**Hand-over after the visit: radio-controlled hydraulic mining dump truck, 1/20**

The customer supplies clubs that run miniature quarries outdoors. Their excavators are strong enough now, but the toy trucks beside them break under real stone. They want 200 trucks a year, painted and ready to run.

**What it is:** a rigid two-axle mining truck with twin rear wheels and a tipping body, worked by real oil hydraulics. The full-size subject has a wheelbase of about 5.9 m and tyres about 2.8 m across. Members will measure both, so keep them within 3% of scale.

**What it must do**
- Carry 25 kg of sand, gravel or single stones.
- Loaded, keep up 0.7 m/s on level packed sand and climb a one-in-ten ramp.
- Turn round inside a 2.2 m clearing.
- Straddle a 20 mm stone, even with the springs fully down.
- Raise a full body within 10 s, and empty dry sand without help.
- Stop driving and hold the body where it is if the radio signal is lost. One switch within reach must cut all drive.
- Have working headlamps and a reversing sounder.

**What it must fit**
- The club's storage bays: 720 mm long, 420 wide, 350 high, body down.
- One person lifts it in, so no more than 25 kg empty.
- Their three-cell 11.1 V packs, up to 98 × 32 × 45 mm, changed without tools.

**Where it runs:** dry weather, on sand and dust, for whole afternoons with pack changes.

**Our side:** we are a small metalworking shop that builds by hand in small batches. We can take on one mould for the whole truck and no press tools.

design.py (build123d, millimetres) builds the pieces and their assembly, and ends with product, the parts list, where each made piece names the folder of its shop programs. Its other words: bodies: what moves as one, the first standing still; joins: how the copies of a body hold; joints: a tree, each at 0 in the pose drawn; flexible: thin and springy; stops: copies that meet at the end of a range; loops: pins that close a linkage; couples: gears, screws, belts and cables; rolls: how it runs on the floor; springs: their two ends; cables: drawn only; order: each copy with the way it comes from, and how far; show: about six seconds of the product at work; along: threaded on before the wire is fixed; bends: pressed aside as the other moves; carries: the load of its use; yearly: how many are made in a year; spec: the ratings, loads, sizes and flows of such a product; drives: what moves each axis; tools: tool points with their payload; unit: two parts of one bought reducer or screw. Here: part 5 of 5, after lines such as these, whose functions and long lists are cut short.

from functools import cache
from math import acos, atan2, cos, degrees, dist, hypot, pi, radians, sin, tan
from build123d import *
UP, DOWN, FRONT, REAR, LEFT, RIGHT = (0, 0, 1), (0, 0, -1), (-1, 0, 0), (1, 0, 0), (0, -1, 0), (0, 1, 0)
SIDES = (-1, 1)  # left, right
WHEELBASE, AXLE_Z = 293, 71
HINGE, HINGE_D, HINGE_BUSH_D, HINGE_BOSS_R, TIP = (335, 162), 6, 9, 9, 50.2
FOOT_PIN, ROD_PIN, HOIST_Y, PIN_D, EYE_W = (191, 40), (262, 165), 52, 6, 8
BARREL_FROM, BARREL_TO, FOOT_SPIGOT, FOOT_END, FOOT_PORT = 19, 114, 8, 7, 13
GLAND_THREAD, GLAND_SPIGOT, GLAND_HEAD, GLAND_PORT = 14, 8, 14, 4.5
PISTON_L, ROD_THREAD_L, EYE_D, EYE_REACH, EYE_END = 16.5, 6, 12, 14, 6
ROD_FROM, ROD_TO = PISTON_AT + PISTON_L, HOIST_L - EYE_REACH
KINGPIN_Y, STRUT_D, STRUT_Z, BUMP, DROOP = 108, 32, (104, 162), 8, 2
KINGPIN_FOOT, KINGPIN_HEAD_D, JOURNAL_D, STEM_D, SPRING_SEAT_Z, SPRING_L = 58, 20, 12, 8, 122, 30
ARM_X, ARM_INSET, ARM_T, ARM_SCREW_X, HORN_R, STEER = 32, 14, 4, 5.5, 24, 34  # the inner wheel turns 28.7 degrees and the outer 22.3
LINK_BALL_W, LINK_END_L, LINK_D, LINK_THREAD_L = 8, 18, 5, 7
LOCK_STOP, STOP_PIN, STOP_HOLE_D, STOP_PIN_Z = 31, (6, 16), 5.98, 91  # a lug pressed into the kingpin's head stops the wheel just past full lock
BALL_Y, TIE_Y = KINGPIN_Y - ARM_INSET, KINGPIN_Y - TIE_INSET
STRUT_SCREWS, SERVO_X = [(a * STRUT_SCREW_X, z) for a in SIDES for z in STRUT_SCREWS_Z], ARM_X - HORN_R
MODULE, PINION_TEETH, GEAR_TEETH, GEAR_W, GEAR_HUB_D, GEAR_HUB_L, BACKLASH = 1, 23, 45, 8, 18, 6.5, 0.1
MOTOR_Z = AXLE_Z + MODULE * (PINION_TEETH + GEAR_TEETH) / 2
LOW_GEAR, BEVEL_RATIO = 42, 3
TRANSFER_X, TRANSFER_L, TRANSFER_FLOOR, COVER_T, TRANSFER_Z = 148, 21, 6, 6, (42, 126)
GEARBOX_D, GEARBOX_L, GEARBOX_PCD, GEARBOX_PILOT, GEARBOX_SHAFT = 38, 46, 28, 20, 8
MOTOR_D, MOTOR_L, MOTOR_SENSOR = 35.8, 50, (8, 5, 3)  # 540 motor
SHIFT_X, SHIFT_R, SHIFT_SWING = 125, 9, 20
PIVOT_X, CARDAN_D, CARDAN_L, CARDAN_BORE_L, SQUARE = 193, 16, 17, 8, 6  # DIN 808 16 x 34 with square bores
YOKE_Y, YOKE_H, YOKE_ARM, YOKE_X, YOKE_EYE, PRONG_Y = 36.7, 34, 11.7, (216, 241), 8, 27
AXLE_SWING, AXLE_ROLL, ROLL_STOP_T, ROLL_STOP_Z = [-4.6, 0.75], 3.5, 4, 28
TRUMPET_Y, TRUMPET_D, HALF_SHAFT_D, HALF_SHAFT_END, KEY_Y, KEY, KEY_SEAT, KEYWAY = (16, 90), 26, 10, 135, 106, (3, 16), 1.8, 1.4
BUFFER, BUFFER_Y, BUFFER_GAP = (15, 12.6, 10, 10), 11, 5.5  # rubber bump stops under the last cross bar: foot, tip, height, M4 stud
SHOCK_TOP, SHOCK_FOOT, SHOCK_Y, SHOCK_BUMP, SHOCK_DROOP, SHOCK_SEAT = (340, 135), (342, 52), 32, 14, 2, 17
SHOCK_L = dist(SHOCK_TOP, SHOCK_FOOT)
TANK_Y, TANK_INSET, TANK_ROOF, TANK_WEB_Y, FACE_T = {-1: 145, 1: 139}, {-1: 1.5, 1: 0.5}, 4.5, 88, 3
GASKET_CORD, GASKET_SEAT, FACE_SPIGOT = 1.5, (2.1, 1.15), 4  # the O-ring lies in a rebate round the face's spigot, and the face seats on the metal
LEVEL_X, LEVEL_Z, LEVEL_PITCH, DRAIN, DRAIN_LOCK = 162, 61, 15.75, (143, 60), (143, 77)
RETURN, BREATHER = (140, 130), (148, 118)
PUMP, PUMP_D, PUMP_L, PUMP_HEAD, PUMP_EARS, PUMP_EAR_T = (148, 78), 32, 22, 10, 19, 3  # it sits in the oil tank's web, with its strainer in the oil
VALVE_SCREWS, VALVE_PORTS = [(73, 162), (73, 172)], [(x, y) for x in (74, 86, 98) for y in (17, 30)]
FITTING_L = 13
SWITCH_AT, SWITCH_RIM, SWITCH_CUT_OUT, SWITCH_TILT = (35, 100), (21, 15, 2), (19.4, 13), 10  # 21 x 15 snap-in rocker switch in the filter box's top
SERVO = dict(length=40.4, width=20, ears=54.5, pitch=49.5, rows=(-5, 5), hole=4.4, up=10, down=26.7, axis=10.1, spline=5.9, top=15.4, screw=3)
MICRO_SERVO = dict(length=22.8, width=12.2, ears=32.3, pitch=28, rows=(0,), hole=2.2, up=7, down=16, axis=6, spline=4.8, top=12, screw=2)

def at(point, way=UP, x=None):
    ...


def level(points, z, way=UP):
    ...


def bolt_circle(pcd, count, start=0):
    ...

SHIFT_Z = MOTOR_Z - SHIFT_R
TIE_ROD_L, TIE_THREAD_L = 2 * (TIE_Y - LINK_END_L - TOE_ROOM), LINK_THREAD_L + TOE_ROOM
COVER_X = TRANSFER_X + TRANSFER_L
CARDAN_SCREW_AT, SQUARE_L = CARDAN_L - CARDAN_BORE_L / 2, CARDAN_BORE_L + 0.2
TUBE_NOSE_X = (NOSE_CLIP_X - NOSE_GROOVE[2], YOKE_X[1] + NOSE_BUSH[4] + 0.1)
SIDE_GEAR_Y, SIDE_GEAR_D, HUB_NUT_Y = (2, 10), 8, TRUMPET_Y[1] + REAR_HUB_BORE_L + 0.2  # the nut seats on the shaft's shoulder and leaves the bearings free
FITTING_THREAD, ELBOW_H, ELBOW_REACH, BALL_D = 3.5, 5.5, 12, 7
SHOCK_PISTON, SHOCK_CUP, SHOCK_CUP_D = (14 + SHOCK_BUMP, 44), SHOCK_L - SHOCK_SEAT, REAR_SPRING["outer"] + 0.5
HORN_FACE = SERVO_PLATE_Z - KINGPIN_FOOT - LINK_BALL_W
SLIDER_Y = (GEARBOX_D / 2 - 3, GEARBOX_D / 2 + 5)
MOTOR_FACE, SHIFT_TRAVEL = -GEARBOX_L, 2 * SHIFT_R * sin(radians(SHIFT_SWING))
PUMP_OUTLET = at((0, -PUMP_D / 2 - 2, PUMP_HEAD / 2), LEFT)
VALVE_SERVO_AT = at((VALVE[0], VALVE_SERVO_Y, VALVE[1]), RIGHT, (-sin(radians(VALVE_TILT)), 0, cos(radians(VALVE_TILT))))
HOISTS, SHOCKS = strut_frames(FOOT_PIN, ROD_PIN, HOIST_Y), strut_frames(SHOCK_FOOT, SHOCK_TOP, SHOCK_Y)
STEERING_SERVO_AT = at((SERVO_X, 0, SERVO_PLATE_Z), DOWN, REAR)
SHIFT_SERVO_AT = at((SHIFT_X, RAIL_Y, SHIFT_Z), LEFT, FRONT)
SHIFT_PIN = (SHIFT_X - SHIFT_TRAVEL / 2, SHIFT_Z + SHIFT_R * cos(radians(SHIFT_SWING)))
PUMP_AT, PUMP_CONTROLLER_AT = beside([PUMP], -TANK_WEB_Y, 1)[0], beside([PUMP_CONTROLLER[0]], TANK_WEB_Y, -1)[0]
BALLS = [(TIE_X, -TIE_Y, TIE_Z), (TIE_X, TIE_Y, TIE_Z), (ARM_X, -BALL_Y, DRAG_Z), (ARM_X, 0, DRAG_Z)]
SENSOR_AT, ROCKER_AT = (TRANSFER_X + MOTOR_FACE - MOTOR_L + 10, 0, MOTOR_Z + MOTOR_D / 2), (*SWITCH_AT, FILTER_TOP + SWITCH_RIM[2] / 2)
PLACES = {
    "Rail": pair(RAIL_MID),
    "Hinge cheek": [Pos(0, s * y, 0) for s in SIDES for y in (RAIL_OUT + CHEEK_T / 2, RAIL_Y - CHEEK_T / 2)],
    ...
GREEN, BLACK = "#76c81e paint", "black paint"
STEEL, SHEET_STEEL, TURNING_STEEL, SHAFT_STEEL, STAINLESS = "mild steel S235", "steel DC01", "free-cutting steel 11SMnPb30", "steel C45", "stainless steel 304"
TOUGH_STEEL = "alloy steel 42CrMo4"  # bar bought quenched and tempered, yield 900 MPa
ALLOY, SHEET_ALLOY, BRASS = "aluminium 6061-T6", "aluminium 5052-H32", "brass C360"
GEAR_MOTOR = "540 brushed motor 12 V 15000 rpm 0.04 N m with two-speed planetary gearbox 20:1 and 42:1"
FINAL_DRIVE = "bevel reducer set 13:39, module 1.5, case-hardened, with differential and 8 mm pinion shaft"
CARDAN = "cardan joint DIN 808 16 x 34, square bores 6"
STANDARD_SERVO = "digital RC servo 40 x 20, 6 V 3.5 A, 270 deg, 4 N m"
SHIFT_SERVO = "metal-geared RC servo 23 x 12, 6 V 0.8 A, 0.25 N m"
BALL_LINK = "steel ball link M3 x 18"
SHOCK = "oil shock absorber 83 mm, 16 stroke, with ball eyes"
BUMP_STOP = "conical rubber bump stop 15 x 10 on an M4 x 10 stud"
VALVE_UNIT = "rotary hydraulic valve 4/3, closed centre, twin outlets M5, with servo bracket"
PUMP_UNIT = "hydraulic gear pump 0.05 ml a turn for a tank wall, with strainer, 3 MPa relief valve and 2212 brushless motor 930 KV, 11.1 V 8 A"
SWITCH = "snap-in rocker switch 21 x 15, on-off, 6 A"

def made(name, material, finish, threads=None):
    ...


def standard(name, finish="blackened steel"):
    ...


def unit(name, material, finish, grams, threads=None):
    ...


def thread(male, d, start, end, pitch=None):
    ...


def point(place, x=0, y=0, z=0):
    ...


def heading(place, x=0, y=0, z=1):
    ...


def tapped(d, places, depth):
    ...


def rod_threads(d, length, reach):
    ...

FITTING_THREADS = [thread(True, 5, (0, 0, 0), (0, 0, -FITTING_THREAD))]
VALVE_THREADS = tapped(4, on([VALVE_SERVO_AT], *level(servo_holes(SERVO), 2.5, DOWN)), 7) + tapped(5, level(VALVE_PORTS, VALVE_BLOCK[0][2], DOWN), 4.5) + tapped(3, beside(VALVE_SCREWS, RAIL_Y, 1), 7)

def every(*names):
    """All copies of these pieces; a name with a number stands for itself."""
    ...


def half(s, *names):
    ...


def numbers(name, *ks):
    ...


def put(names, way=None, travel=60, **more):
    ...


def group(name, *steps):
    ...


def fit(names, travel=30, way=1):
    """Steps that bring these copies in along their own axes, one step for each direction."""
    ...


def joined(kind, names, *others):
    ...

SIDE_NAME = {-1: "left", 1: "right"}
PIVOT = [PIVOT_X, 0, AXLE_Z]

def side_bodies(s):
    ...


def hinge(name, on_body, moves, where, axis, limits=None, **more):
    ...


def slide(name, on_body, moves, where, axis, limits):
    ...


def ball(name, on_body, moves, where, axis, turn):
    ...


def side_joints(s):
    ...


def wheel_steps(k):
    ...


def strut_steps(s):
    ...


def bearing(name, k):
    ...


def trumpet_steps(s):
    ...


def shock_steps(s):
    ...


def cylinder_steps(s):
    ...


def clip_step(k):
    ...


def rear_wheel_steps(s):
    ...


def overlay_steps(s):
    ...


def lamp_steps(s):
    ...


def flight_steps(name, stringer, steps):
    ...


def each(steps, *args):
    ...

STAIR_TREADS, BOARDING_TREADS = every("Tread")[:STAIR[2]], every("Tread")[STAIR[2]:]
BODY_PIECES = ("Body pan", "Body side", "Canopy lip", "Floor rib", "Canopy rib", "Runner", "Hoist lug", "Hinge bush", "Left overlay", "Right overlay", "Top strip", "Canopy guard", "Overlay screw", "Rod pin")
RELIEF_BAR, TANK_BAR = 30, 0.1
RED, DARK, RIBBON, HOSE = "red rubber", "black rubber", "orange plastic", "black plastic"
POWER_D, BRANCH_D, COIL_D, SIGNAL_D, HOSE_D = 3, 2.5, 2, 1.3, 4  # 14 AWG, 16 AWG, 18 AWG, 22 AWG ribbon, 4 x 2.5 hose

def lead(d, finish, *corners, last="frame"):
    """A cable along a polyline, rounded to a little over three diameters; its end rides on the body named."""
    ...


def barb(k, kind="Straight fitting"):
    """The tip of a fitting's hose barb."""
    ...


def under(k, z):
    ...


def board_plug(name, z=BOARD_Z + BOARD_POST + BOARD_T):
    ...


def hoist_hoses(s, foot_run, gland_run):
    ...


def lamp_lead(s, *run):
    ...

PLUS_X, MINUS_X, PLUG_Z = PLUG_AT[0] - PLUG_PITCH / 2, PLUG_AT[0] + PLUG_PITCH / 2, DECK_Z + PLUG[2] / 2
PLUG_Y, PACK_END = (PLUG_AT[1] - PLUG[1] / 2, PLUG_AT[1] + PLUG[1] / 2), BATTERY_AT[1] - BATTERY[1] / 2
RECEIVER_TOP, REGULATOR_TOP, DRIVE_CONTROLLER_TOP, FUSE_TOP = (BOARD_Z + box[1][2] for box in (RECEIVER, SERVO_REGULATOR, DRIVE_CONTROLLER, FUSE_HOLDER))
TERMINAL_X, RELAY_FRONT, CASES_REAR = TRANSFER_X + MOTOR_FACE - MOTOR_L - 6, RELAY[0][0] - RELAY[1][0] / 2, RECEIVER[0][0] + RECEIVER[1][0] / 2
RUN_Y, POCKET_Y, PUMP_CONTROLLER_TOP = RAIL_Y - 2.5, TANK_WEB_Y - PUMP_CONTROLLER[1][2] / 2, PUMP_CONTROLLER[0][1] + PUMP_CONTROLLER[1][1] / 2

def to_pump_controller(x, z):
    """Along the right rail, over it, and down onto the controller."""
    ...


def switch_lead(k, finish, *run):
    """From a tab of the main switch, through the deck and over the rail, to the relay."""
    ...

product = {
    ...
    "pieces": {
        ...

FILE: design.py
        "Link ball": unit(BALL_LINK, "steel", "chrome", 1),
        "Link end": unit(BALL_LINK, "steel", "zinc steel", 2.5, tapped(3, [at((LINK_END_L, 0, 0), REAR)], LINK_THREAD_L + 2)),
        "Tie rod": made("Tie rod", STAINLESS, "steel", rod_threads(3, TIE_ROD_L, TIE_THREAD_L)),
        "Toe nut": standard("ISO4032 M3", "zinc steel"),
        "Drag link": made("Drag link", STAINLESS, "steel", rod_threads(3, BALL_Y - 2 * LINK_END_L, LINK_THREAD_L)),
        "Link bolt": standard("ISO7380 M3x16"),
        "Horn bolt": standard("ISO4762 M3x12"),
        "Ball nut": standard("ISO10511 M3", "zinc steel"),
        "Servo case": unit(STANDARD_SERVO, "PA6-GF30", "black plastic", 62),
        "Servo output": unit(STANDARD_SERVO, "brass", "brass", 3, tapped(3, [at((0, 0, SERVO["top"]))], 5.5)),
        "Steering horn": unit("aluminium horn 24 mm, 25-tooth spline", "aluminium", "aluminium", 3, tapped(3, [at((HORN_R, 0, HORN_FACE))], 4)),
        "Horn screw": standard("ISO7380 M3x6"),
        "Servo screw": standard("ISO7380 M4x8"),
        "Front hub": made("Front hub", ALLOY, GREEN),
        "Hub bearing inner": standard("BEARING 688", "steel"),
        "Hub bearing outer": standard("BEARING 688", "steel"),
        "Stub washer": standard("ISO7089 M4", "zinc steel"),
        "Stub screw": standard("ISO7380 M4x8"),
        "Hub cap": made("Hub cap", ALLOY, GREEN),
        "Hub cap screw": standard("ISO4762 M2x6", GREEN),
        "Tyre": made("Tyre", "rubber NR", "black rubber"),
        "Foam insert": made("Foam insert", "foam", "dark grey foam"),
        "Bead spacer": made("Bead spacer", ALLOY, "aluminium"),
        "Front rim": made("Front rim", ALLOY, GREEN),
        "Rear rim": made("Rear rim", ALLOY, GREEN),
        "Bead ring": made("Bead ring", SHEET_ALLOY, GREEN),
        "Ring screw": standard("ISO10642 M2.5x8"),
        "Front wheel screw": standard("ISO4762 M2.5x8"),
        "Inner wheel screw": standard("ISO4762 M2.5x10"),
        "Drum screw": standard("ISO4762 M2.5x30"),
        "Hub drum": made("Hub drum", ALLOY, GREEN),
        "Rear hub": made("Rear hub", ALLOY, GREEN),
        "Hub key": unit("parallel key DIN 6885 A 3 x 3 x 16", "steel", "steel", 1.1),
        "Hub washer": standard("ISO7089 M8", "zinc steel"),
        "Hub nut": standard("ISO7040 M8", "zinc steel"),
        "Half shaft": made("Half shaft", TOUGH_STEEL, "steel", [thread(True, 8, (0, 0, HUB_NUT_Y + 1.8), (0, 0, HALF_SHAFT_END))]),
        "Trumpet": made("Trumpet", ALLOY, GREEN),
        "Trumpet screw": standard("ISO4762 M3x10"),
        "Axle bearing inner": standard("BEARING 6800", "steel"),
        "Axle bearing outer": standard("BEARING 6800", "steel"),
        "Cage bearing inner": standard("BEARING 6802", "steel"),
        "Cage bearing outer": standard("BEARING 6802", "steel"),
        "Shaft bearing inner": standard("BEARING 688", "steel"),
        "Shaft bearing outer": standard("BEARING 688", "steel"),
        "Pinion bearing inner": standard("BEARING 608", "steel"),
        "Pinion bearing outer": standard("BEARING 608", "steel"),
        "Axle case": made("Axle case", ALLOY, GREEN),
        "Shock bar": made("Shock bar", TURNING_STEEL, "blackened steel"),
        "Buffer": unit(BUMP_STOP, "rubber", "black rubber", 1.5),
        "Buffer stud": unit(BUMP_STOP, "steel", "zinc steel", 2.4, [thread(True, 4, (0, 0, 0), (0, 0, -BUFFER[3]))]),
        "Crown wheel": unit(FINAL_DRIVE, "steel", "blackened steel", 190),
        "Side gear": unit(FINAL_DRIVE, "steel", "blackened steel", 8),
        "Bevel pinion": unit(FINAL_DRIVE, "steel", "blackened steel", 44),
        "Torque tube": made("Torque tube", SHAFT_STEEL, GREEN),
        "Roll stop": made("Roll stop", STEEL, GREEN),
        "Tube screw": standard("ISO7380 M4x16"),
        "Pivot yoke": made("Pivot yoke", ALLOY, GREEN),
        "Nose bush": unit("flanged sintered bush 20 x 26 x 15, flange 32 x 3", "sintered bronze", "bronze", 27),
        "Nose clip": {**unit("shaft circlip DIN 471 20 x 1.2, groove 19 x 1.3", "spring steel", "blackened steel", 1.3), "flexible": True},
        "Pivot bush": unit("flanged sintered bush 8 x 12 x 8, flange 16 x 2", "sintered bronze", "bronze", 4.5),
        "Pivot pin": made("Pivot pin", SHAFT_STEEL, "steel"),
        "Pivot screw": standard("ISO4026 M4x12"),
        "Cardan yoke": unit(CARDAN, "steel", "steel", 14, tapped(3, [at((CARDAN_D / 2, 0, -CARDAN_SCREW_AT), REAR)], (CARDAN_D - SQUARE) / 2)),
        "Cardan cross": unit(CARDAN, "steel", "steel", 2),
        "Hub screw": standard("ISO4026 M3x4"),
        "Gear key": unit("parallel key DIN 6885 A 3 x 3 x 12", "steel", "steel", 0.8),
        "Transfer case": made("Transfer case", ALLOY, "aluminium"),
        "Transfer cover": made("Transfer cover", ALLOY, "aluminium"),
        "Case shim": made("Case shim", STAINLESS, "stainless steel"),
        "Pinion": made("Pinion", SHAFT_STEEL, "steel"),
        "Transfer gear": made("Transfer gear", SHAFT_STEEL, "steel"),
        "Output shaft": made("Output shaft", TOUGH_STEEL, "steel"),
        "Gearbox screw": standard("ISO7380 M3x12"),
        "Cover screw": standard("ISO7380 M3x10"),
        "Cover dowel": standard("ISO2338 3x10", "steel"),
        "Grease screw": standard("ISO7380 M4x6"),
        "Transfer screw": standard("ISO7380 M3x12"),
        "Gearbox": unit(GEAR_MOTOR, "steel", "zinc steel", 190, tapped(3, level(bolt_circle(GEARBOX_PCD, 4, 45), 0), 7)),
        "Gearbox output": unit(GEAR_MOTOR, "steel", "steel", 40),
        "Shift slider": unit(GEAR_MOTOR, "acetal (POM)", "white plastic", 1.5),
        "Drive motor": unit(GEAR_MOTOR, "steel", "zinc steel", 105),
        "Drive rotor": unit(GEAR_MOTOR, "steel", "copper", 60),
        "Motor sensor": unit("thermistor NTC 10k in a saddle for a 36 mm can", "aluminium", "black plastic", 0.5),
        "Shift servo case": unit(SHIFT_SERVO, "PA6-GF30", "black plastic", 12),
        "Shift servo output": unit(SHIFT_SERVO, "brass", "brass", 1),
        "Shift horn": unit(SHIFT_SERVO, "aluminium", "aluminium", 0.6),
        "Shift servo screw": standard("ISO4762 M2x10"),
        "Shift servo nut": standard("ISO4032 M2", "zinc steel"),
        "Shock body": unit(SHOCK, "aluminium", "aluminium", 8),
        "Shock rod": unit(SHOCK, "steel", "chrome", 6, [thread(True, 3, (0, 0, SHOCK_CUP), (0, 0, SHOCK_CUP + 6))]),
        "Shock head": unit(SHOCK, "aluminium", "aluminium", 3, tapped(3, [at((0, 0, SHOCK_CUP), DOWN)], 7)),
        "Shock ball": unit(SHOCK, "steel", "chrome", 1.2),
        "Rear spring": made("Rear spring", "spring steel", "blackened steel"),
        "Shock foot screw": standard("ISO7380 M4x16"),
        "Shock top screw": standard("ISO4762 M4x25"),
        "Shock nut": standard("ISO10511 M4", "zinc steel"),
        "Cylinder foot": made("Cylinder foot", BRASS, "brass"),
        "Cylinder barrel": made("Cylinder barrel", STAINLESS, "stainless steel", [thread(False, GLAND_THREAD, (0, 0, BARREL_TO - BARREL_FROM - 2), (0, 0, BARREL_TO - BARREL_FROM - GLAND_SPIGOT - 1), 1)]),
        "Cylinder gland": made("Cylinder gland", BRASS, "nickel", [thread(True, GLAND_THREAD, (0, 0, -2), (0, 0, -GLAND_SPIGOT), 1)]),
        "Gland seal": standard("ORING 12x1", "black rubber"),
        "Rod seal": standard("ORING 6x1.5", "black rubber"),
        "Piston": made("Piston", BRASS, "brass", tapped(4, [at((0, 0, PISTON_L))], ROD_THREAD_L + 1.2)),
        "Piston seal": standard("ORING 9x1.5", "black rubber"),
        "Piston rod": made("Piston rod", STAINLESS, "stainless steel", rod_threads(4, ROD_TO - ROD_FROM, ROD_THREAD_L)),
        "Rod eye": made("Rod eye", BRASS, "nickel", tapped(4, [at((0, 0, -EYE_REACH), DOWN)], ROD_THREAD_L + 1.2)),
        "Elbow fitting": unit("hydraulic swivel elbow M5 with sealing washer and ferrule for 4 x 2.5 hose, 8 MPa", "brass", "nickel", 4, FITTING_THREADS),
        "Straight fitting": unit("hydraulic nipple M5 with sealing washer and ferrule for 4 x 2.5 hose, 8 MPa", "brass", "brass", 2, FITTING_THREADS),
        "Foot shaft": made("Foot shaft", SHAFT_STEEL, "steel"),
        "Hoist spacer": made("Hoist spacer", BRASS, "brass"),
        "Rod pin": made("Rod pin", SHAFT_STEEL, "steel"),
        "Pin clip": standard("DIN6799 4"),
        "Shaft clip": standard("DIN6799 7"),
        "Valve": unit(VALVE_UNIT, "aluminium", "aluminium", 95, VALVE_THREADS),
        "Valve spool": unit(VALVE_UNIT, "steel", "steel", 14),
        "Valve screw": standard("ISO7380 M3x10"),
        "Pump": unit(PUMP_UNIT, "aluminium", "aluminium", 105, tapped(5, [PUMP_OUTLET], 4.5)),
        "Pump rotor": unit(PUMP_UNIT, "steel", "blackened steel", 35),
        "Pump seal": standard("ORING 22x2", "black rubber"),
        "Pump screw": standard("ISO4762 M3x8"),
        "Oil tank": made("Oil tank", ALLOY, GREEN),
        "Pump box": made("Pump box", ALLOY, GREEN),
        "Left tank back": made("Left tank back", SHEET_ALLOY, GREEN),
        "Right tank back": made("Right tank back", SHEET_ALLOY, GREEN),
        "Tank gasket": unit("nitrile O-ring, cord 1.5, 264 long", "rubber NBR", "black rubber", 0.6),
        "Tank face": made("Tank face", ALLOY, GREEN, [thread(False, 8, (DRAIN[0], -FACE_T - 4, DRAIN[1]), (DRAIN[0], FACE_SPIGOT, DRAIN[1]), 1)]),
        "Pump box face": made("Pump box face", ALLOY, GREEN),
        "Tank back screw": standard("ISO10642 M3x10"),
        "Tank face screw": standard("ISO7380 M3x10"),
        "Tank mount screw": standard("ISO7380 M3x6"),
        "Drain plug": unit("taper screw plug DIN906 M8x1, steel, hexagon socket 4", STEEL, "blackened steel", 2.5, [{**thread(True, 8, (0, 0, 0), (0, 0, -8), 1), "taper": "1:16"}]),
        "Drain lock screw": standard("ISO4762 M2x3"),
        "Hose grommet": unit("push-in rubber grommet for a 10 hole", "rubber", "black rubber", 0.1),
        "Breather": unit("vented filler plug M5", "brass", "brass", 2, FITTING_THREADS),
        "Drive controller": unit("brushed speed controller 3S 60 A with current limit set to 16 A, motor thermistor input, low-voltage cut-off and 6 V 5 A regulator", "aluminium", "black plastic", 45),
        "Pump controller": unit("brushless speed controller 3S 20 A with governor, set to 3000 rpm", "PVC", "red plastic", 20),
        "Servo regulator": unit("servo distributor with switching regulator, 3S to 6 V 10 A, three outlets of 5 A", "PVC", "black plastic", 18),
        "Receiver": unit("radio receiver 2.4 GHz, 6 channels, 6 V, with aerial and failsafe", "ABS", "black plastic", 12),
        "Fuse holder": unit("mini blade fuse 30 A in its holder", "PA6", "black plastic", 8),
        "Light board": made("Light board", "FR4", "green"),
        "Board spacer": unit("nylon spacer 2.7 x 5 x 3", "PA6", "white plastic", 0.1),
        "Board screw": standard("ISO7380 M2.5x8"),
        "Main relay": unit("sealed automotive relay 12 V 40 A, normally open, coil 0.15 A with diode", "PA6", "black plastic", 32),
        "Main switch": unit(SWITCH, "PA6", "black plastic", 2.8),
        "Switch rocker": unit(SWITCH, "PA6", "black plastic", 0.9),
        "Battery": unit("lithium polymer battery pack 3S 11.1 V 3000 mAh 40C with protection, 98 x 32 x 45", "PVC", "blue plastic", 250),
        "Bay pad": unit("self-adhesive foam pad 30 x 88 x 1.5", "foam", "dark grey foam", 0.5),
        "Tray pad": unit("self-adhesive foam pad 28 x 60 x 1.5", "foam", "dark grey foam", 0.3),
        "Bay edging": unit("rubber edge channel for 1.5 sheet, 30 long", "rubber", "black rubber", 0.3),
        "Slot grommet": unit("push-in oval rubber grommet for a 10 x 18 slot", "rubber", "black rubber", 0.1),
        "Battery pad": unit("self-adhesive foam pad 14 x 70 x 3", "foam", "dark grey foam", 0.4),
        "Battery plug": unit("XT60 plug and socket, polarised, 60 A", "PA6", "yellow plastic", 7),
        "Deck": made("Deck", SHEET_STEEL, GREEN),
        "Deck screw": standard("ISO7380 M3x5"),
        "Walkway": made("Walkway", STEEL, GREEN),
        "Battery tray": made("Battery tray", SHEET_STEEL, GREEN),
        "Platform": made("Platform", SHEET_ALLOY, GREEN),
        "Platform screw": standard("ISO7380 M3x6"),
        "Cab": made("Cab", "resin", "black plastic"),
        "Cab seat": made("Cab seat", "resin", "dark grey plastic"),
        "Side pane": made("Side pane", "acrylic", "clear"),
        "Windscreen": made("Windscreen", "acrylic", "clear"),
        "Grab rail": made("Grab rail", STEEL, BLACK),
        "Cab screw": standard("TAPPING 2.2x6.5"),
        "Filter box": made("Filter box", ALLOY, GREEN),
        "Filter drum": made("Filter drum", ALLOY, GREEN),
        "Filter screw": standard("ISO7380 M4x30"),
        "Filter post": unit("aluminium spacer 2.2 x 4.5 x 12", "aluminium", "aluminium", 0.4),
        "Filter post screw": standard("ISO4762 M2x16"),
        "Exhaust": made("Exhaust", "resin", "black plastic"),
        "Exhaust screw": standard("ISO4762 M2x6"),
        "Exhaust nut": standard("ISO4032 M2", "zinc steel"),
        "Lamp housing": made("Lamp housing", ALLOY, GREEN),
        "Lamp bezel": made("Lamp bezel", ALLOY, "aluminium"),
        "Lamp": standard("LED 5", "clear"),
        "Lead grommet": unit("push-in rubber grommet for a 7 hole", "rubber", "black rubber", 0.05),
        "Lamp screw": standard("ISO7380 M3x6"),
        "Left handrail": made("Left handrail", SHEET_STEEL, BLACK),
        "Right handrail": made("Right handrail", SHEET_STEEL, BLACK),
        "Rear handrail": made("Rear handrail", SHEET_STEEL, BLACK),
        "Handrail screw": standard("ISO4762 M2x5"),
        "Handrail nut": standard("ISO4032 M2", "zinc steel"),
        "Platform rail": made("Platform rail", SHEET_STEEL, BLACK),
        "Walk rail": made("Walk rail", SHEET_STEEL, BLACK),
        "Ladder": made("Ladder", SHEET_STEEL, BLACK),
        "Platform rail screw": standard("ISO4762 M2x5"),
        "Mirror": made("Mirror", "PA12", "black plastic"),
        "Mirror screw": standard("TAPPING 2.2x6.5"),
        "Hood": made("Hood", SHEET_STEEL, GREEN),
        "Hood post": unit("aluminium spacer 3.2 x 6 x 7", "aluminium", "aluminium", 0.4),
        "Hood magnet": unit("neodymium magnet 10 x 3, countersunk for M3", "neodymium", "nickel", 1.4),
        "Hood screw": standard("ISO10642 M3x16"),
        "Hood plate": made("Hood plate", SHEET_STEEL, BLACK),
        "Deck plate": made("Deck plate", SHEET_STEEL, BLACK),
        "Hood plate screw": standard("ISO4762 M1.6x3"),
        "Deck plate screw": standard("ISO4762 M1.6x3"),
        "Stair stringer": made("Stair stringer", SHEET_STEEL, BLACK),
        "Boarding stringer": made("Boarding stringer", SHEET_STEEL, BLACK),
        "Tread": made("Tread", SHEET_STEEL, BLACK),
        "Stair screw": standard("ISO4762 M2x5"),
        "Step hoop": made("Step hoop", SHEET_STEEL, BLACK),
        "Deck stay": made("Deck stay", SHEET_STEEL, BLACK),
        "Step screw": standard("ISO4762 M2x6"),
        "Stay screw": standard("ISO4762 M2x5"),
        "Stay nut": standard("ISO4032 M2", "zinc steel"),
        "Body pan": made("Body pan", SHEET_STEEL, GREEN),
        "Body side": made("Body side", STEEL, GREEN),
        "Canopy lip": made("Canopy lip", SHEET_STEEL, GREEN),
        "Floor rib": made("Floor rib", STEEL, GREEN),
        "Canopy rib": made("Canopy rib", STEEL, GREEN),
        "Runner": made("Runner", STEEL, GREEN),
        "Hoist lug": made("Hoist lug", STEEL, GREEN),
        "Hinge bush": made("Hinge bush", "phosphor bronze", "bronze"),
        "Hinge pin": unit("shoulder screw 6 x 10, M5", "steel", "blackened steel", 5, [thread(True, 5, (0, 0, -10), (0, 0, -18))]),
        "Hinge nut": standard("ISO7040 M5", "zinc steel"),
        "Left overlay": made("Left overlay", SHEET_ALLOY, GREEN),
        "Right overlay": made("Right overlay", SHEET_ALLOY, GREEN),
        "Top strip": made("Top strip", SHEET_ALLOY, GREEN),
        "Canopy guard": made("Canopy guard", "aluminium 6063-T6", GREEN),
        "Overlay screw": standard("ISO10642 M3x6", GREEN),
    },
    "bodies": {
        "frame": every("Rail"),
        "dump body": every(*BODY_PIECES) + numbers("Hoist spacer", 3, 4) + numbers("Pin clip", 3, 4),
        "yoke": every("Pivot yoke", "Nose bush", "Pivot pin", "Pivot screw"),
        "rear axle": every("Axle case", "Torque tube", "Roll stop", "Nose clip", "Tube screw", "Trumpet", "Trumpet screw", "Buffer", "Buffer stud", "Shock bar", "Shock foot screw", "Shock ball-1", "Shock ball-3",
                           "Axle bearing outer", "Cage bearing outer", "Shaft bearing outer-3", "Pinion bearing outer"),
        "crown wheel": every("Crown wheel", "Cage bearing inner"),
        "pinion shaft": every("Bevel pinion", "Cardan yoke-2", "Hub screw-2", "Shaft bearing inner-3", "Pinion bearing inner"),
        "cardan cross": every("Cardan cross"),
        "output shaft": every("Output shaft", "Transfer gear", "Gear key-1", "Cardan yoke-1") + numbers("Hub screw", 1, 3) + numbers("Shaft bearing inner", 1, 2),
        "gearbox output": every("Gearbox output", "Pinion", "Gear key-2", "Hub screw-4"),
        "drive rotor": every("Drive rotor"),
        "shift horn": every("Shift servo output", "Shift horn"),
        "shift slider": every("Shift slider"),
        "steering horn": every("Servo output-1", "Steering horn", "Horn screw", "Horn bolt", "Link ball-4"),
        "drag link": every("Drag link") + numbers("Link end", 3, 4),
        "tie rod": every("Tie rod", "Toe nut") + numbers("Link end", 1, 2),
        "valve spool": every("Servo output-2", "Valve spool"),
        "pump rotor": every("Pump rotor"),
        "rocker": every("Switch rocker"),
        **side_bodies(-1),
        **side_bodies(1),
    },
    "joins": [
        # TIG welds of frame, struts, deck and body
        *joined("weld", "Rail", "Servo plate", "Board plate", "Belly pan", "Bumper", "Collar"),
        *joined("weld", "Collar", "Strut pad", "Deck bearer"),
        *joined("weld", "Bumper", "Bumper cap"),
        *joined("weld", "Step", "Bumper cap-1"),
        *joined("weld", "Deck", "Walkway", "Battery tray"),
        *joined("weld", "Body pan", "Body side", "Canopy lip", "Floor rib", "Canopy rib", "Runner", "Hoist lug"),
        *[j for s in SIDES for j in joined("weld", half(s, "Rail"), *half(s, "Hinge cheek")) + joined("weld", half(s, "Strut rib"), *half(s, "Strut barrel", "Strut flange"))
          + joined("weld", f"{SIDE_NAME[s].title()} overlay", *half(s, "Top strip", "Canopy guard"))],
        # the treads are silver-brazed by torch, and the cylinders' feet soft-soldered with the bare gland screwed home, so that the ports line up
        *joined("solder", "Stair stringer", *STAIR_TREADS),
        *joined("solder", "Boarding stringer", *BOARDING_TREADS),
        *[j for s in SIDES for j in joined("solder", half(s, "Cylinder foot"), *half(s, "Cylinder barrel"))],
        *[j for s in SIDES for inner, outer in (("Lower bush", "Strut barrel"), ("Upper bush", "Strut barrel"), ("Stub axle", "Kingpin"), ("Stop pin", "Kingpin"), ("Arm dowel", "Kingpin"), ("Hinge bush", "Runner"),
                                                   ("Lamp bezel", "Lamp housing"), ("Hose grommet", "Rail"), ("Pivot bush", "Rail"))
          for j in joined("press", half(s, inner), *half(s, outer))],
        *joined("press", ["Lead grommet", "Slot grommet"], "Deck"),
        *joined("press", "Shock bar", "Axle case"),
        *joined("press", "Nose bush", "Pivot yoke"),
        *joined("press", "Cover dowel", "Transfer case"),
        *[j for s in SIDES for j in joined("glue", half(s, "Lamp"), *half(s, "Lamp bezel"))],
        *joined("glue", "Cab", "Side pane", "Windscreen", "Grab rail"),
        *joined("glue", "Deck", "Cab seat", "Battery plug", "Bay edging"),
        *joined("glue", "Hood", "Battery pad"),
        *joined("magnet", "Hood", "Hood magnet"),
        *joined("snap", "Main switch", "Filter box"),
        *joined("glue", "Motor sensor", "Drive motor"),
        *joined("glue", "Battery tray", "Bay pad", "Tray pad"),
        # on foam tape
        *joined("glue", "Board plate", "Drive controller", "Servo regulator", "Receiver", "Fuse holder"),
        *joined("glue", "Belly pan", "Main relay"),
        *joined("glue", "Pump box", "Pump controller"),
    ],

    "joints": [
        hinge("tip", "frame", "dump body", (HINGE[0], 0, HINGE[1]), RIGHT, [0, TIP], holds_by="load"),  # the oil in the cylinders moves it, and the centred valve holds it
        hinge("axle swing", "frame", "yoke", PIVOT, RIGHT, AXLE_SWING),
        hinge("axle roll", "yoke", "rear axle", (sum(YOKE_X) / 2, 0, AXLE_Z), REAR, [-AXLE_ROLL, AXLE_ROLL]),
        hinge("steering", "frame", "steering horn", point(STEERING_SERVO_AT, z=SERVO["up"]), UP, [-STEER, STEER]),
        *side_joints(-1),
        *side_joints(1),
        ball("drag link", "steering horn", "drag link", BALLS[3], UP, 45),
        ball("tie rod", "left knuckle", "tie rod", BALLS[0], UP, 35),
        hinge("crown wheel", "rear axle", "crown wheel", (WHEELBASE, 0, AXLE_Z), RIGHT),
        hinge("pinion shaft", "rear axle", "pinion shaft", (TUBE_NOSE_X[0], 0, AXLE_Z), REAR),
        hinge("cardan cross", "pinion shaft", "cardan cross", PIVOT, RIGHT, [-5, 5]),
        hinge("output shaft", "frame", "output shaft", (COVER_X, 0, AXLE_Z), REAR),
        hinge("gearbox output", "frame", "gearbox output", (TRANSFER_X, 0, MOTOR_Z), REAR),
        hinge("drive rotor", "frame", "drive rotor", (TRANSFER_X + MOTOR_FACE, 0, MOTOR_Z), REAR),
        hinge("shift", "frame", "shift horn", point(SHIFT_SERVO_AT, z=MICRO_SERVO["up"]), RIGHT, [0, 2 * SHIFT_SWING]),
        slide("shift slider", "frame", "shift slider", (SHIFT_PIN[0], SLIDER_Y[0], MOTOR_Z), REAR, [0, SHIFT_TRAVEL]),
        hinge("valve", "frame", "valve spool", point(VALVE_SERVO_AT, z=SERVO["up"]), RIGHT, [-45, 45]),
        hinge("pump", "frame", "pump rotor", point(PUMP_AT), RIGHT),
        hinge("main switch", "frame", "rocker", ROCKER_AT, RIGHT, [0, 2 * SWITCH_TILT], holds_by=every("Main switch", "Switch rocker")),
    ],
    "stops": [{"joint": "tip", "at": 0, "between": ["Runner-1", "Rail-1"]}, {"joint": "tip", "at": TIP, "between": ["Piston-1", "Cylinder gland-1"]},
              *[{"joint": "axle roll", "at": a * AXLE_ROLL, "between": ["Roll stop-1", "Pivot yoke-1"]} for a in SIDES],
              *[{"joint": f"{SIDE_NAME[s]} strut.turn", "at": -s * LOCK_STOP, "between": half(s, "Stop pin", "Strut barrel")} for s in SIDES]],
    "bends": [[buffer, every("Cross bar")[-1]] for buffer in every("Buffer")],
    "loops": [
        *[{"between": [f"{SIDE_NAME[s]} ram", "dump body"], "at": [ROD_PIN[0], s * HOIST_Y, ROD_PIN[1]], "axis": list(RIGHT)} for s in SIDES],
        *[{"between": [f"{SIDE_NAME[s]} shock", "rear axle"], "at": [SHOCK_FOOT[0], s * SHOCK_Y, SHOCK_FOOT[1]], "axis": list(RIGHT), "type": "ball"} for s in SIDES],
        {"between": ["drag link", "left knuckle"], "at": list(BALLS[2]), "axis": list(UP), "type": "ball"},
        {"between": ["tie rod", "right knuckle"], "at": list(BALLS[1]), "axis": list(UP), "type": "ball"},
        {"between": ["cardan cross", "output shaft"], "at": [PIVOT_X, 0, AXLE_Z + 5.5], "axis": list(UP)},
        {"between": ["shift slider", "shift horn"], "at": [SHIFT_PIN[0], SLIDER_Y[1] - 1.5, SHIFT_PIN[1]], "axis": list(RIGHT), "type": "slot", "along": list(UP)},
    ],
    "couples": [
        # the differential is open and the gearbox has two ratios: these are the turns straight ahead in low gear
        {"follows": "crown wheel", "drive": "left rear wheels", "ratio": 1, "between": ["Crown wheel-1", "Side gear-1"], "unit": True},
        {"follows": "right rear wheels", "drive": "crown wheel", "ratio": 1, "between": ["Side gear-2", "Crown wheel-1"], "unit": True},
        {"follows": "pinion shaft", "drive": "crown wheel", "ratio": BEVEL_RATIO, "between": ["Bevel pinion-1", "Crown wheel-1"], "unit": True},
        {"follows": "output shaft", "drive": "pinion shaft", "ratio": 1, "between": ["Cardan yoke-1", "Cardan cross-1"]},
        {"follows": "gearbox output", "drive": "output shaft", "ratio": -GEAR_TEETH / PINION_TEETH, "between": ["Pinion-1", "Transfer gear-1"]},
        {"follows": "drive rotor", "drive": "gearbox output", "ratio": LOW_GEAR, "between": ["Drive rotor-1", "Gearbox output-1"], "unit": True},
    ],
    "springs": [
        *[{"copy": f"Front spring-{k + 1}", "from": [f"{SIDE_NAME[s]} knuckle", [0, s * KINGPIN_Y, SPRING_SEAT_Z]], "to": ["frame", [0, s * KINGPIN_Y, SPRING_SEAT_Z + SPRING_L]]} for k, s in enumerate(SIDES)],
        *[{"copy": f"Rear spring-{k + 1}", "from": [f"{SIDE_NAME[s]} shock", point(SHOCKS[k], z=SHOCK_SEAT)], "to": [f"{SIDE_NAME[s]} shock rod", point(SHOCKS[k], z=SHOCK_L - SHOCK_SEAT)]} for k, s in enumerate(SIDES)],
    ],
    "drives": [
        # 0.04 N m through 247:1 in low gear at 70%; at the peak the loaded tyres slip. The differential shares it between both sides
        {"joint": "left rear wheels", "by": ["Drive motor-1", "Drive rotor-1"], "rated": 6.9, "peak": 17, "speed": 365},
        {"joint": "steering", "by": ["Servo case-1", "Servo output-1"], "rated": 1.6, "peak": 4, "speed": 300},
        # 12 bore at 2.5 MPa, and at the relief valve's 3 MPa; the pump, governed to 3000 rpm, delivers 2 ml/s and raises the body in 7 s
        *[{"joint": f"{SIDE_NAME[s]} hoist", "by": half(s, "Cylinder barrel", "Piston"), "rated": 280, "peak": 340, "speed": 9} for s in SIDES],
        {"joint": "valve", "by": ["Servo case-2", "Servo output-2"], "rated": 1.6, "peak": 4, "speed": 300},
        {"joint": "shift", "by": ["Shift servo case-1", "Shift servo output-1"], "rated": 0.08, "peak": 0.25, "speed": 500},
        {"joint": "pump", "by": ["Pump-1", "Pump rotor-1"], "rated": 0.06, "peak": 0.12, "speed": 18000},
    ],
    "tools": [{"on": "Body pan-1", "at": [250, 0, 235], "payload_kg": 25}],
    "rolls": {"along": list(FRONT), "driven_by": "left rear wheels",
              "wheels": [["left front wheel", "Tyre-1"], ["right front wheel", "Tyre-2"], ["left rear wheels", "Tyre-3"], ["right rear wheels", "Tyre-4"]]},
    "carries": [{"on": ["Body pan-1"], "newtons": 245}],
    # 11.1 V from the pack, 30 A fused: XT60, fuse, main relay (40 A), then drive controller, servo regulator and pump controller: 16 + 5 + 4 = 25 A at most.
    # The main switch on the deck feeds the relay's coil (0.15 A) and so cuts every drive. The hood lifts off by hand, and the XT60 under it isolates the truck.
    # 6 V 10 A from the servo regulator, 7.8 A at most: steering and valve servos (3.5 A stalled, each) and shift servo (0.8 A), each with its own potentiometer, outlet and ribbon lead.
    # 6 V 5 A from the drive controller, 0.2 A at most: receiver and light board. Only pulses and ground pass from the receiver to the servo regulator.
    # Drive motor (15 A when the tyres slip in low gear): drive controller, two 14 AWG leads. The controller holds it to 16 A in either gear, and stops it when its thermistor reads 80 C.
    # Pump motor (4 A at the relief pressure): pump controller, three 20 AWG leads in a sleeve, with plugs.
    # Lamps (20 mA) and reversing buzzer: light board, which makes its own 5 V and reads the light and throttle channels.
    "cables": [
        # pack, plug, fuse and relay
        lead(POWER_D, RED, (-40, PACK_END, PLUG_Z), (-40, -29, PLUG_Z), (PLUS_X, -29, PLUG_Z), (PLUS_X, PLUG_Y[0], PLUG_Z)),
        lead(POWER_D, DARK, (-44, PACK_END, PLUG_Z), (-44, -32.5, PLUG_Z), (MINUS_X, -32.5, PLUG_Z), (MINUS_X, PLUG_Y[0], PLUG_Z)),
        lead(POWER_D, RED, (PLUS_X, PLUG_Y[1], PLUG_Z), (-22.3, 58, PLUG_Z), (-22.3, 58, 158), (-22.3, 4, 158), (-23.5, 4, FUSE_TOP)),
        lead(POWER_D, DARK, (MINUS_X, PLUG_Y[1], PLUG_Z), (-18.6, 58, PLUG_Z), (-18.6, 58, 153), (-18.6, -24, 153), (-12, -28, DRIVE_CONTROLLER_TOP)),
        lead(BRANCH_D, DARK, (MINUS_X, PLUG_Y[1], PLUG_Z + 2.6), (-18.6, 63, PLUG_Z + 2.6), (-18.6, 63, 149.5), (-18.6, 24, 149.5), (-20, 24, REGULATOR_TOP)),
        lead(POWER_D, RED, (-22, 2, 119), (30, 2, 119), (41, 2, 74), (RELAY_FRONT, 2, 74)),
        lead(POWER_D, RED, (RELAY_FRONT, -3, 74), (41, -3, 74), (31, -9, 119), (CASES_REAR, -9, 119)),
        lead(BRANCH_D, RED, (RELAY_FRONT, 6, 74), (42, 6, 74), (30, 6, 137), (-27, 15, 137), (-27, 16, REGULATOR_TOP)),
        # the relay's coil: from its fused terminal through the main switch, and back to the drive controller's minus
        switch_lead(0, RED, (42, 22, 158), (43, 22, 80), (56, 7.5, 80), (RELAY_FRONT, 7.5, 80)),
        switch_lead(1, RED, (45, 25, 158), (46, 25, 80), (58, 11, 80), (RELAY_FRONT, 11, 80)),
        lead(COIL_D, DARK, (RELAY_FRONT, -10, 78), (55, -10, 78), (41, -22, 78), (26, -22, 118), (CASES_REAR, -22, 118)),
        # the pump controller's supply, looped on from the servo regulator's terminals
        lead(BRANCH_D, DARK, (-42, 35, REGULATOR_TOP), (-42, 35, 142), (52, RUN_Y, 142), *to_pump_controller(145, 132)),
        lead(BRANCH_D, RED, (-38, 35, REGULATOR_TOP), (-38, 35, 139), (50, RUN_Y, 139), *to_pump_controller(141, 128.5)),
        # motors
        lead(POWER_D, "yellow rubber", (CASES_REAR, -30, 124), (32, -30, 124), (33, -13, MOTOR_Z), (TERMINAL_X, -13, MOTOR_Z)),
        lead(POWER_D, "blue rubber", (CASES_REAR, -16, 131), (37, -16, 131), (37, 18, 128), (34, 13, MOTOR_Z), (TERMINAL_X, 13, MOTOR_Z)),
        lead(SIGNAL_D, DARK, (SENSOR_AT[0] - MOTOR_SENSOR[0] / 2, 0, 124.5), (47, 0, 124.5), (42, -23, 127), (CASES_REAR, -23, 127)),
        lead(POWER_D, DARK, (155, POCKET_Y, PUMP_CONTROLLER_TOP), (155, POCKET_Y, 135), (155, 42, 135), (155, 24, 141), (155, -24, 141), (155, -42, 135), (155, -POCKET_Y, 135), (155, -POCKET_Y, PUMP[1] + 14.4)),
        # receiver to controllers, servo regulator and light board
        lead(SIGNAL_D, RIBBON, (15, 13, RECEIVER_TOP), (15, 13, 143), (15, -12, 143), (15, -12, DRIVE_CONTROLLER_TOP)),
        lead(SIGNAL_D, RIBBON, (15, 29, RECEIVER_TOP), (15, 29, 135), (-26, 29, 135), (-26, 29, REGULATOR_TOP)),
        lead(SIGNAL_D, RIBBON, (15, 33, RECEIVER_TOP), (15, 33, 136), (48, RUN_Y, 136), *to_pump_controller(137, 125.5)),
        lead(SIGNAL_D, RIBBON, (15, 17, RECEIVER_TOP), (15, 17, 141), board_plug("receiver", 141), board_plug("receiver")),
        lead(SIGNAL_D, RIBBON, (11, 19, RECEIVER_TOP), (11, 19, 143.5), board_plug("throttle", 143.5), board_plug("throttle")),
        # servo regulator to the servos, and light board to the lamps
        lead(SIGNAL_D, RIBBON, (-32, 21, REGULATOR_TOP), (-32, 21, 132), (26, 22, 132), (26, 8, 104), (SERVO_X + SERVO["axis"], 6, 104)),
        lead(SIGNAL_D, RIBBON, (-32, 26.8, REGULATOR_TOP), (-32, 26.8, 138), (22, 26.8, 147), (70, -33, 157), point(VALVE_SERVO_AT, 0, -SERVO["width"] / 2, -21)),
        lead(SIGNAL_D, RIBBON, (-32, 35.5, REGULATOR_TOP), (-32, 35.5, 132), (44, RUN_Y, 132), (62, RUN_Y, 110), (130, 34.5, 110), (130, 34.5, SHIFT_Z + MICRO_SERVO["width"] / 2)),
        lamp_lead(-1, board_plug("left lamp", 137), (-52, -50, 137), (-68, -58, 137)),
        lamp_lead(1, board_plug("right lamp", 137), (-52, 50, 137), (-68, 58, 137)),
        # oil: pump to valve, valve to tank, and valve to both ends of both cylinders. The tank's two hoses go on it at the bench, and pass over the rail to the valve.
        lead(HOSE_D, HOSE, barb(8), under(8, 135), (PUMP[0], -42, 135), (PUMP[0], -24, 141), (143, VALVE_PORTS[5][1], 139), (120, VALVE_PORTS[5][1], 124), under(6, 124), barb(6)),
        lead(HOSE_D, HOSE, barb(1), under(1, 123.6), (VALVE_PORTS[0][0], -24, 128), (RETURN[0], -26, RETURN[1]), barb(7)),
        *hoist_hoses(-1, [barb(3), under(3, 119), (113, 19, 119), (131, 6, 128.5), (160, -16, 130)], [barb(5), under(5, 122.6), (122, 9, 127), (141, -22, 134)]),
        *hoist_hoses(1, [barb(2), under(2, 114), (118, 23, 114), (140, 16, 130)], [barb(4), under(4, 119.5), (120, 25, 119.5), (141, 22, 130)]),
    ],
    # Screws into metal that have no lock nut go in with medium threadlocker, as do the ends of the piston rods; the drain plug takes thread sealant.
    "order": [
        # frame
        put("Rail-1"), put("Servo plate", RIGHT), put("Board plate", RIGHT), put("Belly pan", RIGHT), put("Rail-2", RIGHT), put("Hinge cheek", UP),
        group("bumper", put("Bumper"), put("Bumper cap-1", LEFT), put("Bumper cap-2", RIGHT), put("Step", LEFT)), put("@bumper", FRONT),
        put("Collar", UP, 100), put("Strut pad-1", LEFT), put("Strut pad-2", RIGHT), put("Deck bearer", UP),
        put("Cross bar", UP), *fit("Cross bar screw"), *fit("Hose grommet", 10), *fit("Pivot bush", 12),
        # steering servo, relay and electrics
        put(["Servo case-1", "Servo output-1"], DOWN, 80), *fit(numbers("Servo screw", 1, 2, 3, 4)), put("Steering horn", DOWN), put("Horn screw", DOWN),
        put("Main relay", UP, 120),
        put(["Drive controller", "Receiver"], FRONT, 160), put(["Servo regulator", "Fuse holder"], UP), put("Board spacer", UP), put("Light board", UP), *fit("Board screw"),
        # gearbox and transfer case
        put(["Shift servo case", "Shift servo output", "Shift horn"], path=[[0, -20, 0], [0, 0, 90]]), *fit("Shift servo screw"), put("Shift servo nut", LEFT, 15),
        group("output shaft", put("Output shaft"), *fit("Gear key-1"), put("Transfer gear", FRONT), *fit("Hub screw-3")),
        group("transfer cover", put("Transfer cover"), put(bearing("Shaft", 2), FRONT)),
        group("gearbox", put("Transfer case"), put("Cover dowel", REAR), put(bearing("Shaft", 1), REAR), put(["Gearbox", "Gearbox output", "Shift slider", "Drive motor", "Drive rotor"], FRONT), *fit("Gearbox screw"),
              put("Gear key-2", path=[[0, 0, 4], [30, 0, 0]]), put("Pinion", REAR), *fit("Hub screw-4"), put("@output shaft", REAR), put("@transfer cover", REAR), *fit("Cover screw"), *fit("Grease screw"), put("Motor sensor", UP)),
        put("@gearbox", UP, 160), put("Case shim", UP), *fit("Transfer screw"),  # these stay loose until the axle is pinned and the cardan joint has lined the case up
        # rear axle
        *each(trumpet_steps),
        group("torque tube", put("Torque tube"), put(bearing("Pinion", 1), REAR), put(bearing("Shaft", 3), FRONT), put("Bevel pinion", REAR, 100)),
        group("yoke", put("Pivot yoke"), *fit("Nose bush")),
        group("rear axle", put("Axle case"), put("Shock bar", RIGHT), put(["Buffer", "Buffer stud"], UP), put("@torque tube", FRONT), put("Roll stop", FRONT), *fit("Tube screw"), put(["Crown wheel", "Side gear"], RIGHT),
              put("@left trumpet", LEFT), put("@right trumpet", RIGHT), *fit("Trumpet screw"), put("@yoke", FRONT), put("Nose clip", FRONT, 20), put(["Cardan yoke", "Cardan cross"], FRONT), *fit("Hub screw-2", 12)),
        put("@rear axle", path=[[25, 0, 0], [0, 0, -120]]), *fit("Pivot pin"), *fit("Pivot screw"), *fit("Hub screw-1"),
        *each(shock_steps), *fit("Shock foot screw"), *fit("Shock top screw"), put("Shock nut-1", RIGHT, 15), put("Shock nut-2", LEFT, 15),
        # front struts and steering rods
        *each(strut_steps),
        group("drag link", put("Drag link"), put(["Link end-3", "Link ball-3"], LEFT), put(["Link end-4", "Link ball-4"], RIGHT)), put("@drag link", path=[[0, 14, 0], [0, 0, -50]]), put("Horn bolt", DOWN),
        group("tie rod", put("Tie rod"), *fit("Toe nut", 20, -1), put(["Link end-1", "Link ball-1"], LEFT), put(["Link end-2", "Link ball-2"], RIGHT)), put("@tie rod", DOWN), *fit("Link bolt"), *fit("Ball nut", 20),
        # hydraulics
        group("valve", put(["Valve", "Valve spool"]), put(["Servo case-2", "Servo output-2"], LEFT), *fit(numbers("Servo screw", 5, 6, 7, 8)), *fit(numbers("Straight fitting", 1, 2, 3, 4, 5, 6))),
        put("@valve", UP, 80), *fit("Valve screw"),
        put("Foot shaft", LEFT, 140), *each(cylinder_steps),
        group("pump", put(["Pump", "Pump rotor"]), put("Pump seal", LEFT), *fit("Straight fitting-8")),
        group("oil tank", put("Oil tank"), *fit("Straight fitting-7", 60), put("@pump", RIGHT, 90), *fit("Pump screw", 60), put("Left tank back", RIGHT), *fit(half(-1, "Tank back screw")), put("Breather", UP)),
        put("@oil tank", LEFT), *fit(half(-1, "Tank mount screw"), 110), put("Tank gasket", LEFT), put("Tank face", LEFT), *fit(half(-1, "Tank face screw")), put(["Drain plug", "Drain lock screw"], LEFT),
        group("pump box", put("Pump box"), put("Pump controller", LEFT), put("Right tank back", LEFT), *fit(half(1, "Tank back screw"))),
        put("@pump box", RIGHT), *fit(half(1, "Tank mount screw"), 110), put("Pump box face", RIGHT), *fit(half(1, "Tank face screw")),
        # deck, cab and railings
        put("Radiator", FRONT), *fit("Radiator screw"),
        group("cab", put("Cab"), put("Side pane-1", path=[[0, 10, 0], [0, 0, -70]]), put("Side pane-2", path=[[0, -10, 0], [0, 0, -70]]), put("Windscreen", path=[[10, 0, -5], [0, 0, -70]]), put("Grab rail", UP)),
        group("air cleaner", put("Filter box"), put("Filter drum", RIGHT), put("Filter screw", LEFT), put("Filter post", UP), put("Filter post screw", UP), put(["Main switch", "Switch rocker"], UP)),
        group("platform", put("Platform"), put(["Platform rail", "Walk rail"], UP), put("Ladder", LEFT), *fit("Platform rail screw", 12)),
        group("left handrail", put("Left handrail"), put("Mirror-1", LEFT), *fit(half(-1, "Mirror screw"))),
        group("right handrail", put("Right handrail"), put("Mirror-2", RIGHT), *fit(half(1, "Mirror screw"))),
        group("deck", put("Deck"), put("Walkway", LEFT), put("Battery tray", DOWN), put("Tray pad", UP), *fit("Bay pad", 10), *fit("Bay edging", 10), put("Slot grommet", UP), *fit("Lead grommet", 10), *each(lamp_steps),
              put("Deck plate", UP), *fit("Deck plate screw"),
              put("Deck stay", DOWN), *fit("Stay screw", 8), *fit("Stay nut", 6), put("Cab seat", UP), put("@cab", UP, 90), *fit("Cab screw"), put("@air cleaner", UP), put("@platform", UP, 130), *fit("Platform screw"),
              put("Exhaust", REAR), *fit("Exhaust screw"), *fit("Exhaust nut", 6), put(["@left handrail", "@right handrail"], UP), put("Rear handrail", LEFT), *fit("Handrail screw", 12), *fit("Handrail nut", 6),
              put("Battery plug", UP)),
        put("@deck", UP, 150), *fit("Deck screw"), put("Step hoop-1", FRONT), put("Step hoop-2", LEFT), *fit("Step screw", 15),
        flight_steps("stair", "Stair stringer", STAIR_TREADS), put("@stair", FRONT), flight_steps("boarding stair", "Boarding stringer", BOARDING_TREADS), put("@boarding stair", FRONT), *fit("Stair screw", 8),
        put("Hood post", UP), put("Hood magnet", UP), *fit("Hood screw"), put("Battery", UP),
        group("hood", put("Hood"), put("Hood plate", UP), *fit("Hood plate screw"), put("Battery pad", DOWN)), put("@hood", UP),
        # dump body
        group("dump body", put("Body pan"), put("Body side-1", LEFT), put("Body side-2", RIGHT), put("Canopy lip", FRONT), put("Floor rib", DOWN), put("Canopy rib", DOWN), put("Runner", heading(PLACES["Floor rib"][0], z=-1)),
              put("Hoist lug", heading(PLACES["Floor rib"][0], z=-1)), *fit("Hinge bush", 20, -1), *each(overlay_steps)),
        put("@dump body", UP, 200), *fit("Hinge pin"), put("Hinge nut-1", RIGHT, 15), put("Hinge nut-2", LEFT, 15),
        *[put(f"Hoist spacer-{k}", path=[[-28, 0, -3], [0, s * 150, 0]]) for k, s in zip((3, 4), SIDES)], *fit("Rod pin", 30, -1), *clip_step(3), *clip_step(4),
        # wheels
        *each(rear_wheel_steps),
        *[step for k, s in enumerate(SIDES) for step in (wheel_steps(k), put(f"@wheel {k + 1}", (0, s, 0)), *fit(half(s, "Front wheel screw"), 40))],
    ],
    "show": [
        {"move": {"left rear wheels": -240}, "seconds": 1.5},
        {"move": {"steering": STEER}, "seconds": 0.5},
        {"move": {"steering": -STEER}, "seconds": 0.7},
        {"move": {"steering": 0, "valve": 45, "shift": 2 * SHIFT_SWING}, "seconds": 0.4},
        {"move": {"tip": TIP, "pump": 1440}, "seconds": 2},
        {"move": {"valve": -45}, "seconds": 0.3},
        {"move": {"tip": 0, "pump": 2880}, "seconds": 1.4},
    ],
    "spec": {
        "size": [648, 372, 310], "grams": 21000, "volts": 11.1,
        # the relief valve holds the cylinders to 30 bar; the tank breathes
        "loads": [{"in": "Cylinder barrel-1", "bar": RELIEF_BAR}, {"in": "Oil tank-1", "bar": TANK_BAR}],
        "flows": [{"of": "oil", "bar": TANK_BAR, "in": point(PLACES["Straight fitting"][6], z=FITTING_L - 1), "out": point(PUMP_AT, z=4 - PUMP_L), "bore": 1.8},
                  {"of": "oil", "bar": RELIEF_BAR, "in": point(PLACES["Elbow fitting"][0], ELBOW_REACH - 1, 0, ELBOW_H), "out": point(HOISTS[0], z=BARREL_FROM + FOOT_SPIGOT - 1), "bore": 1.8}],
    },
}
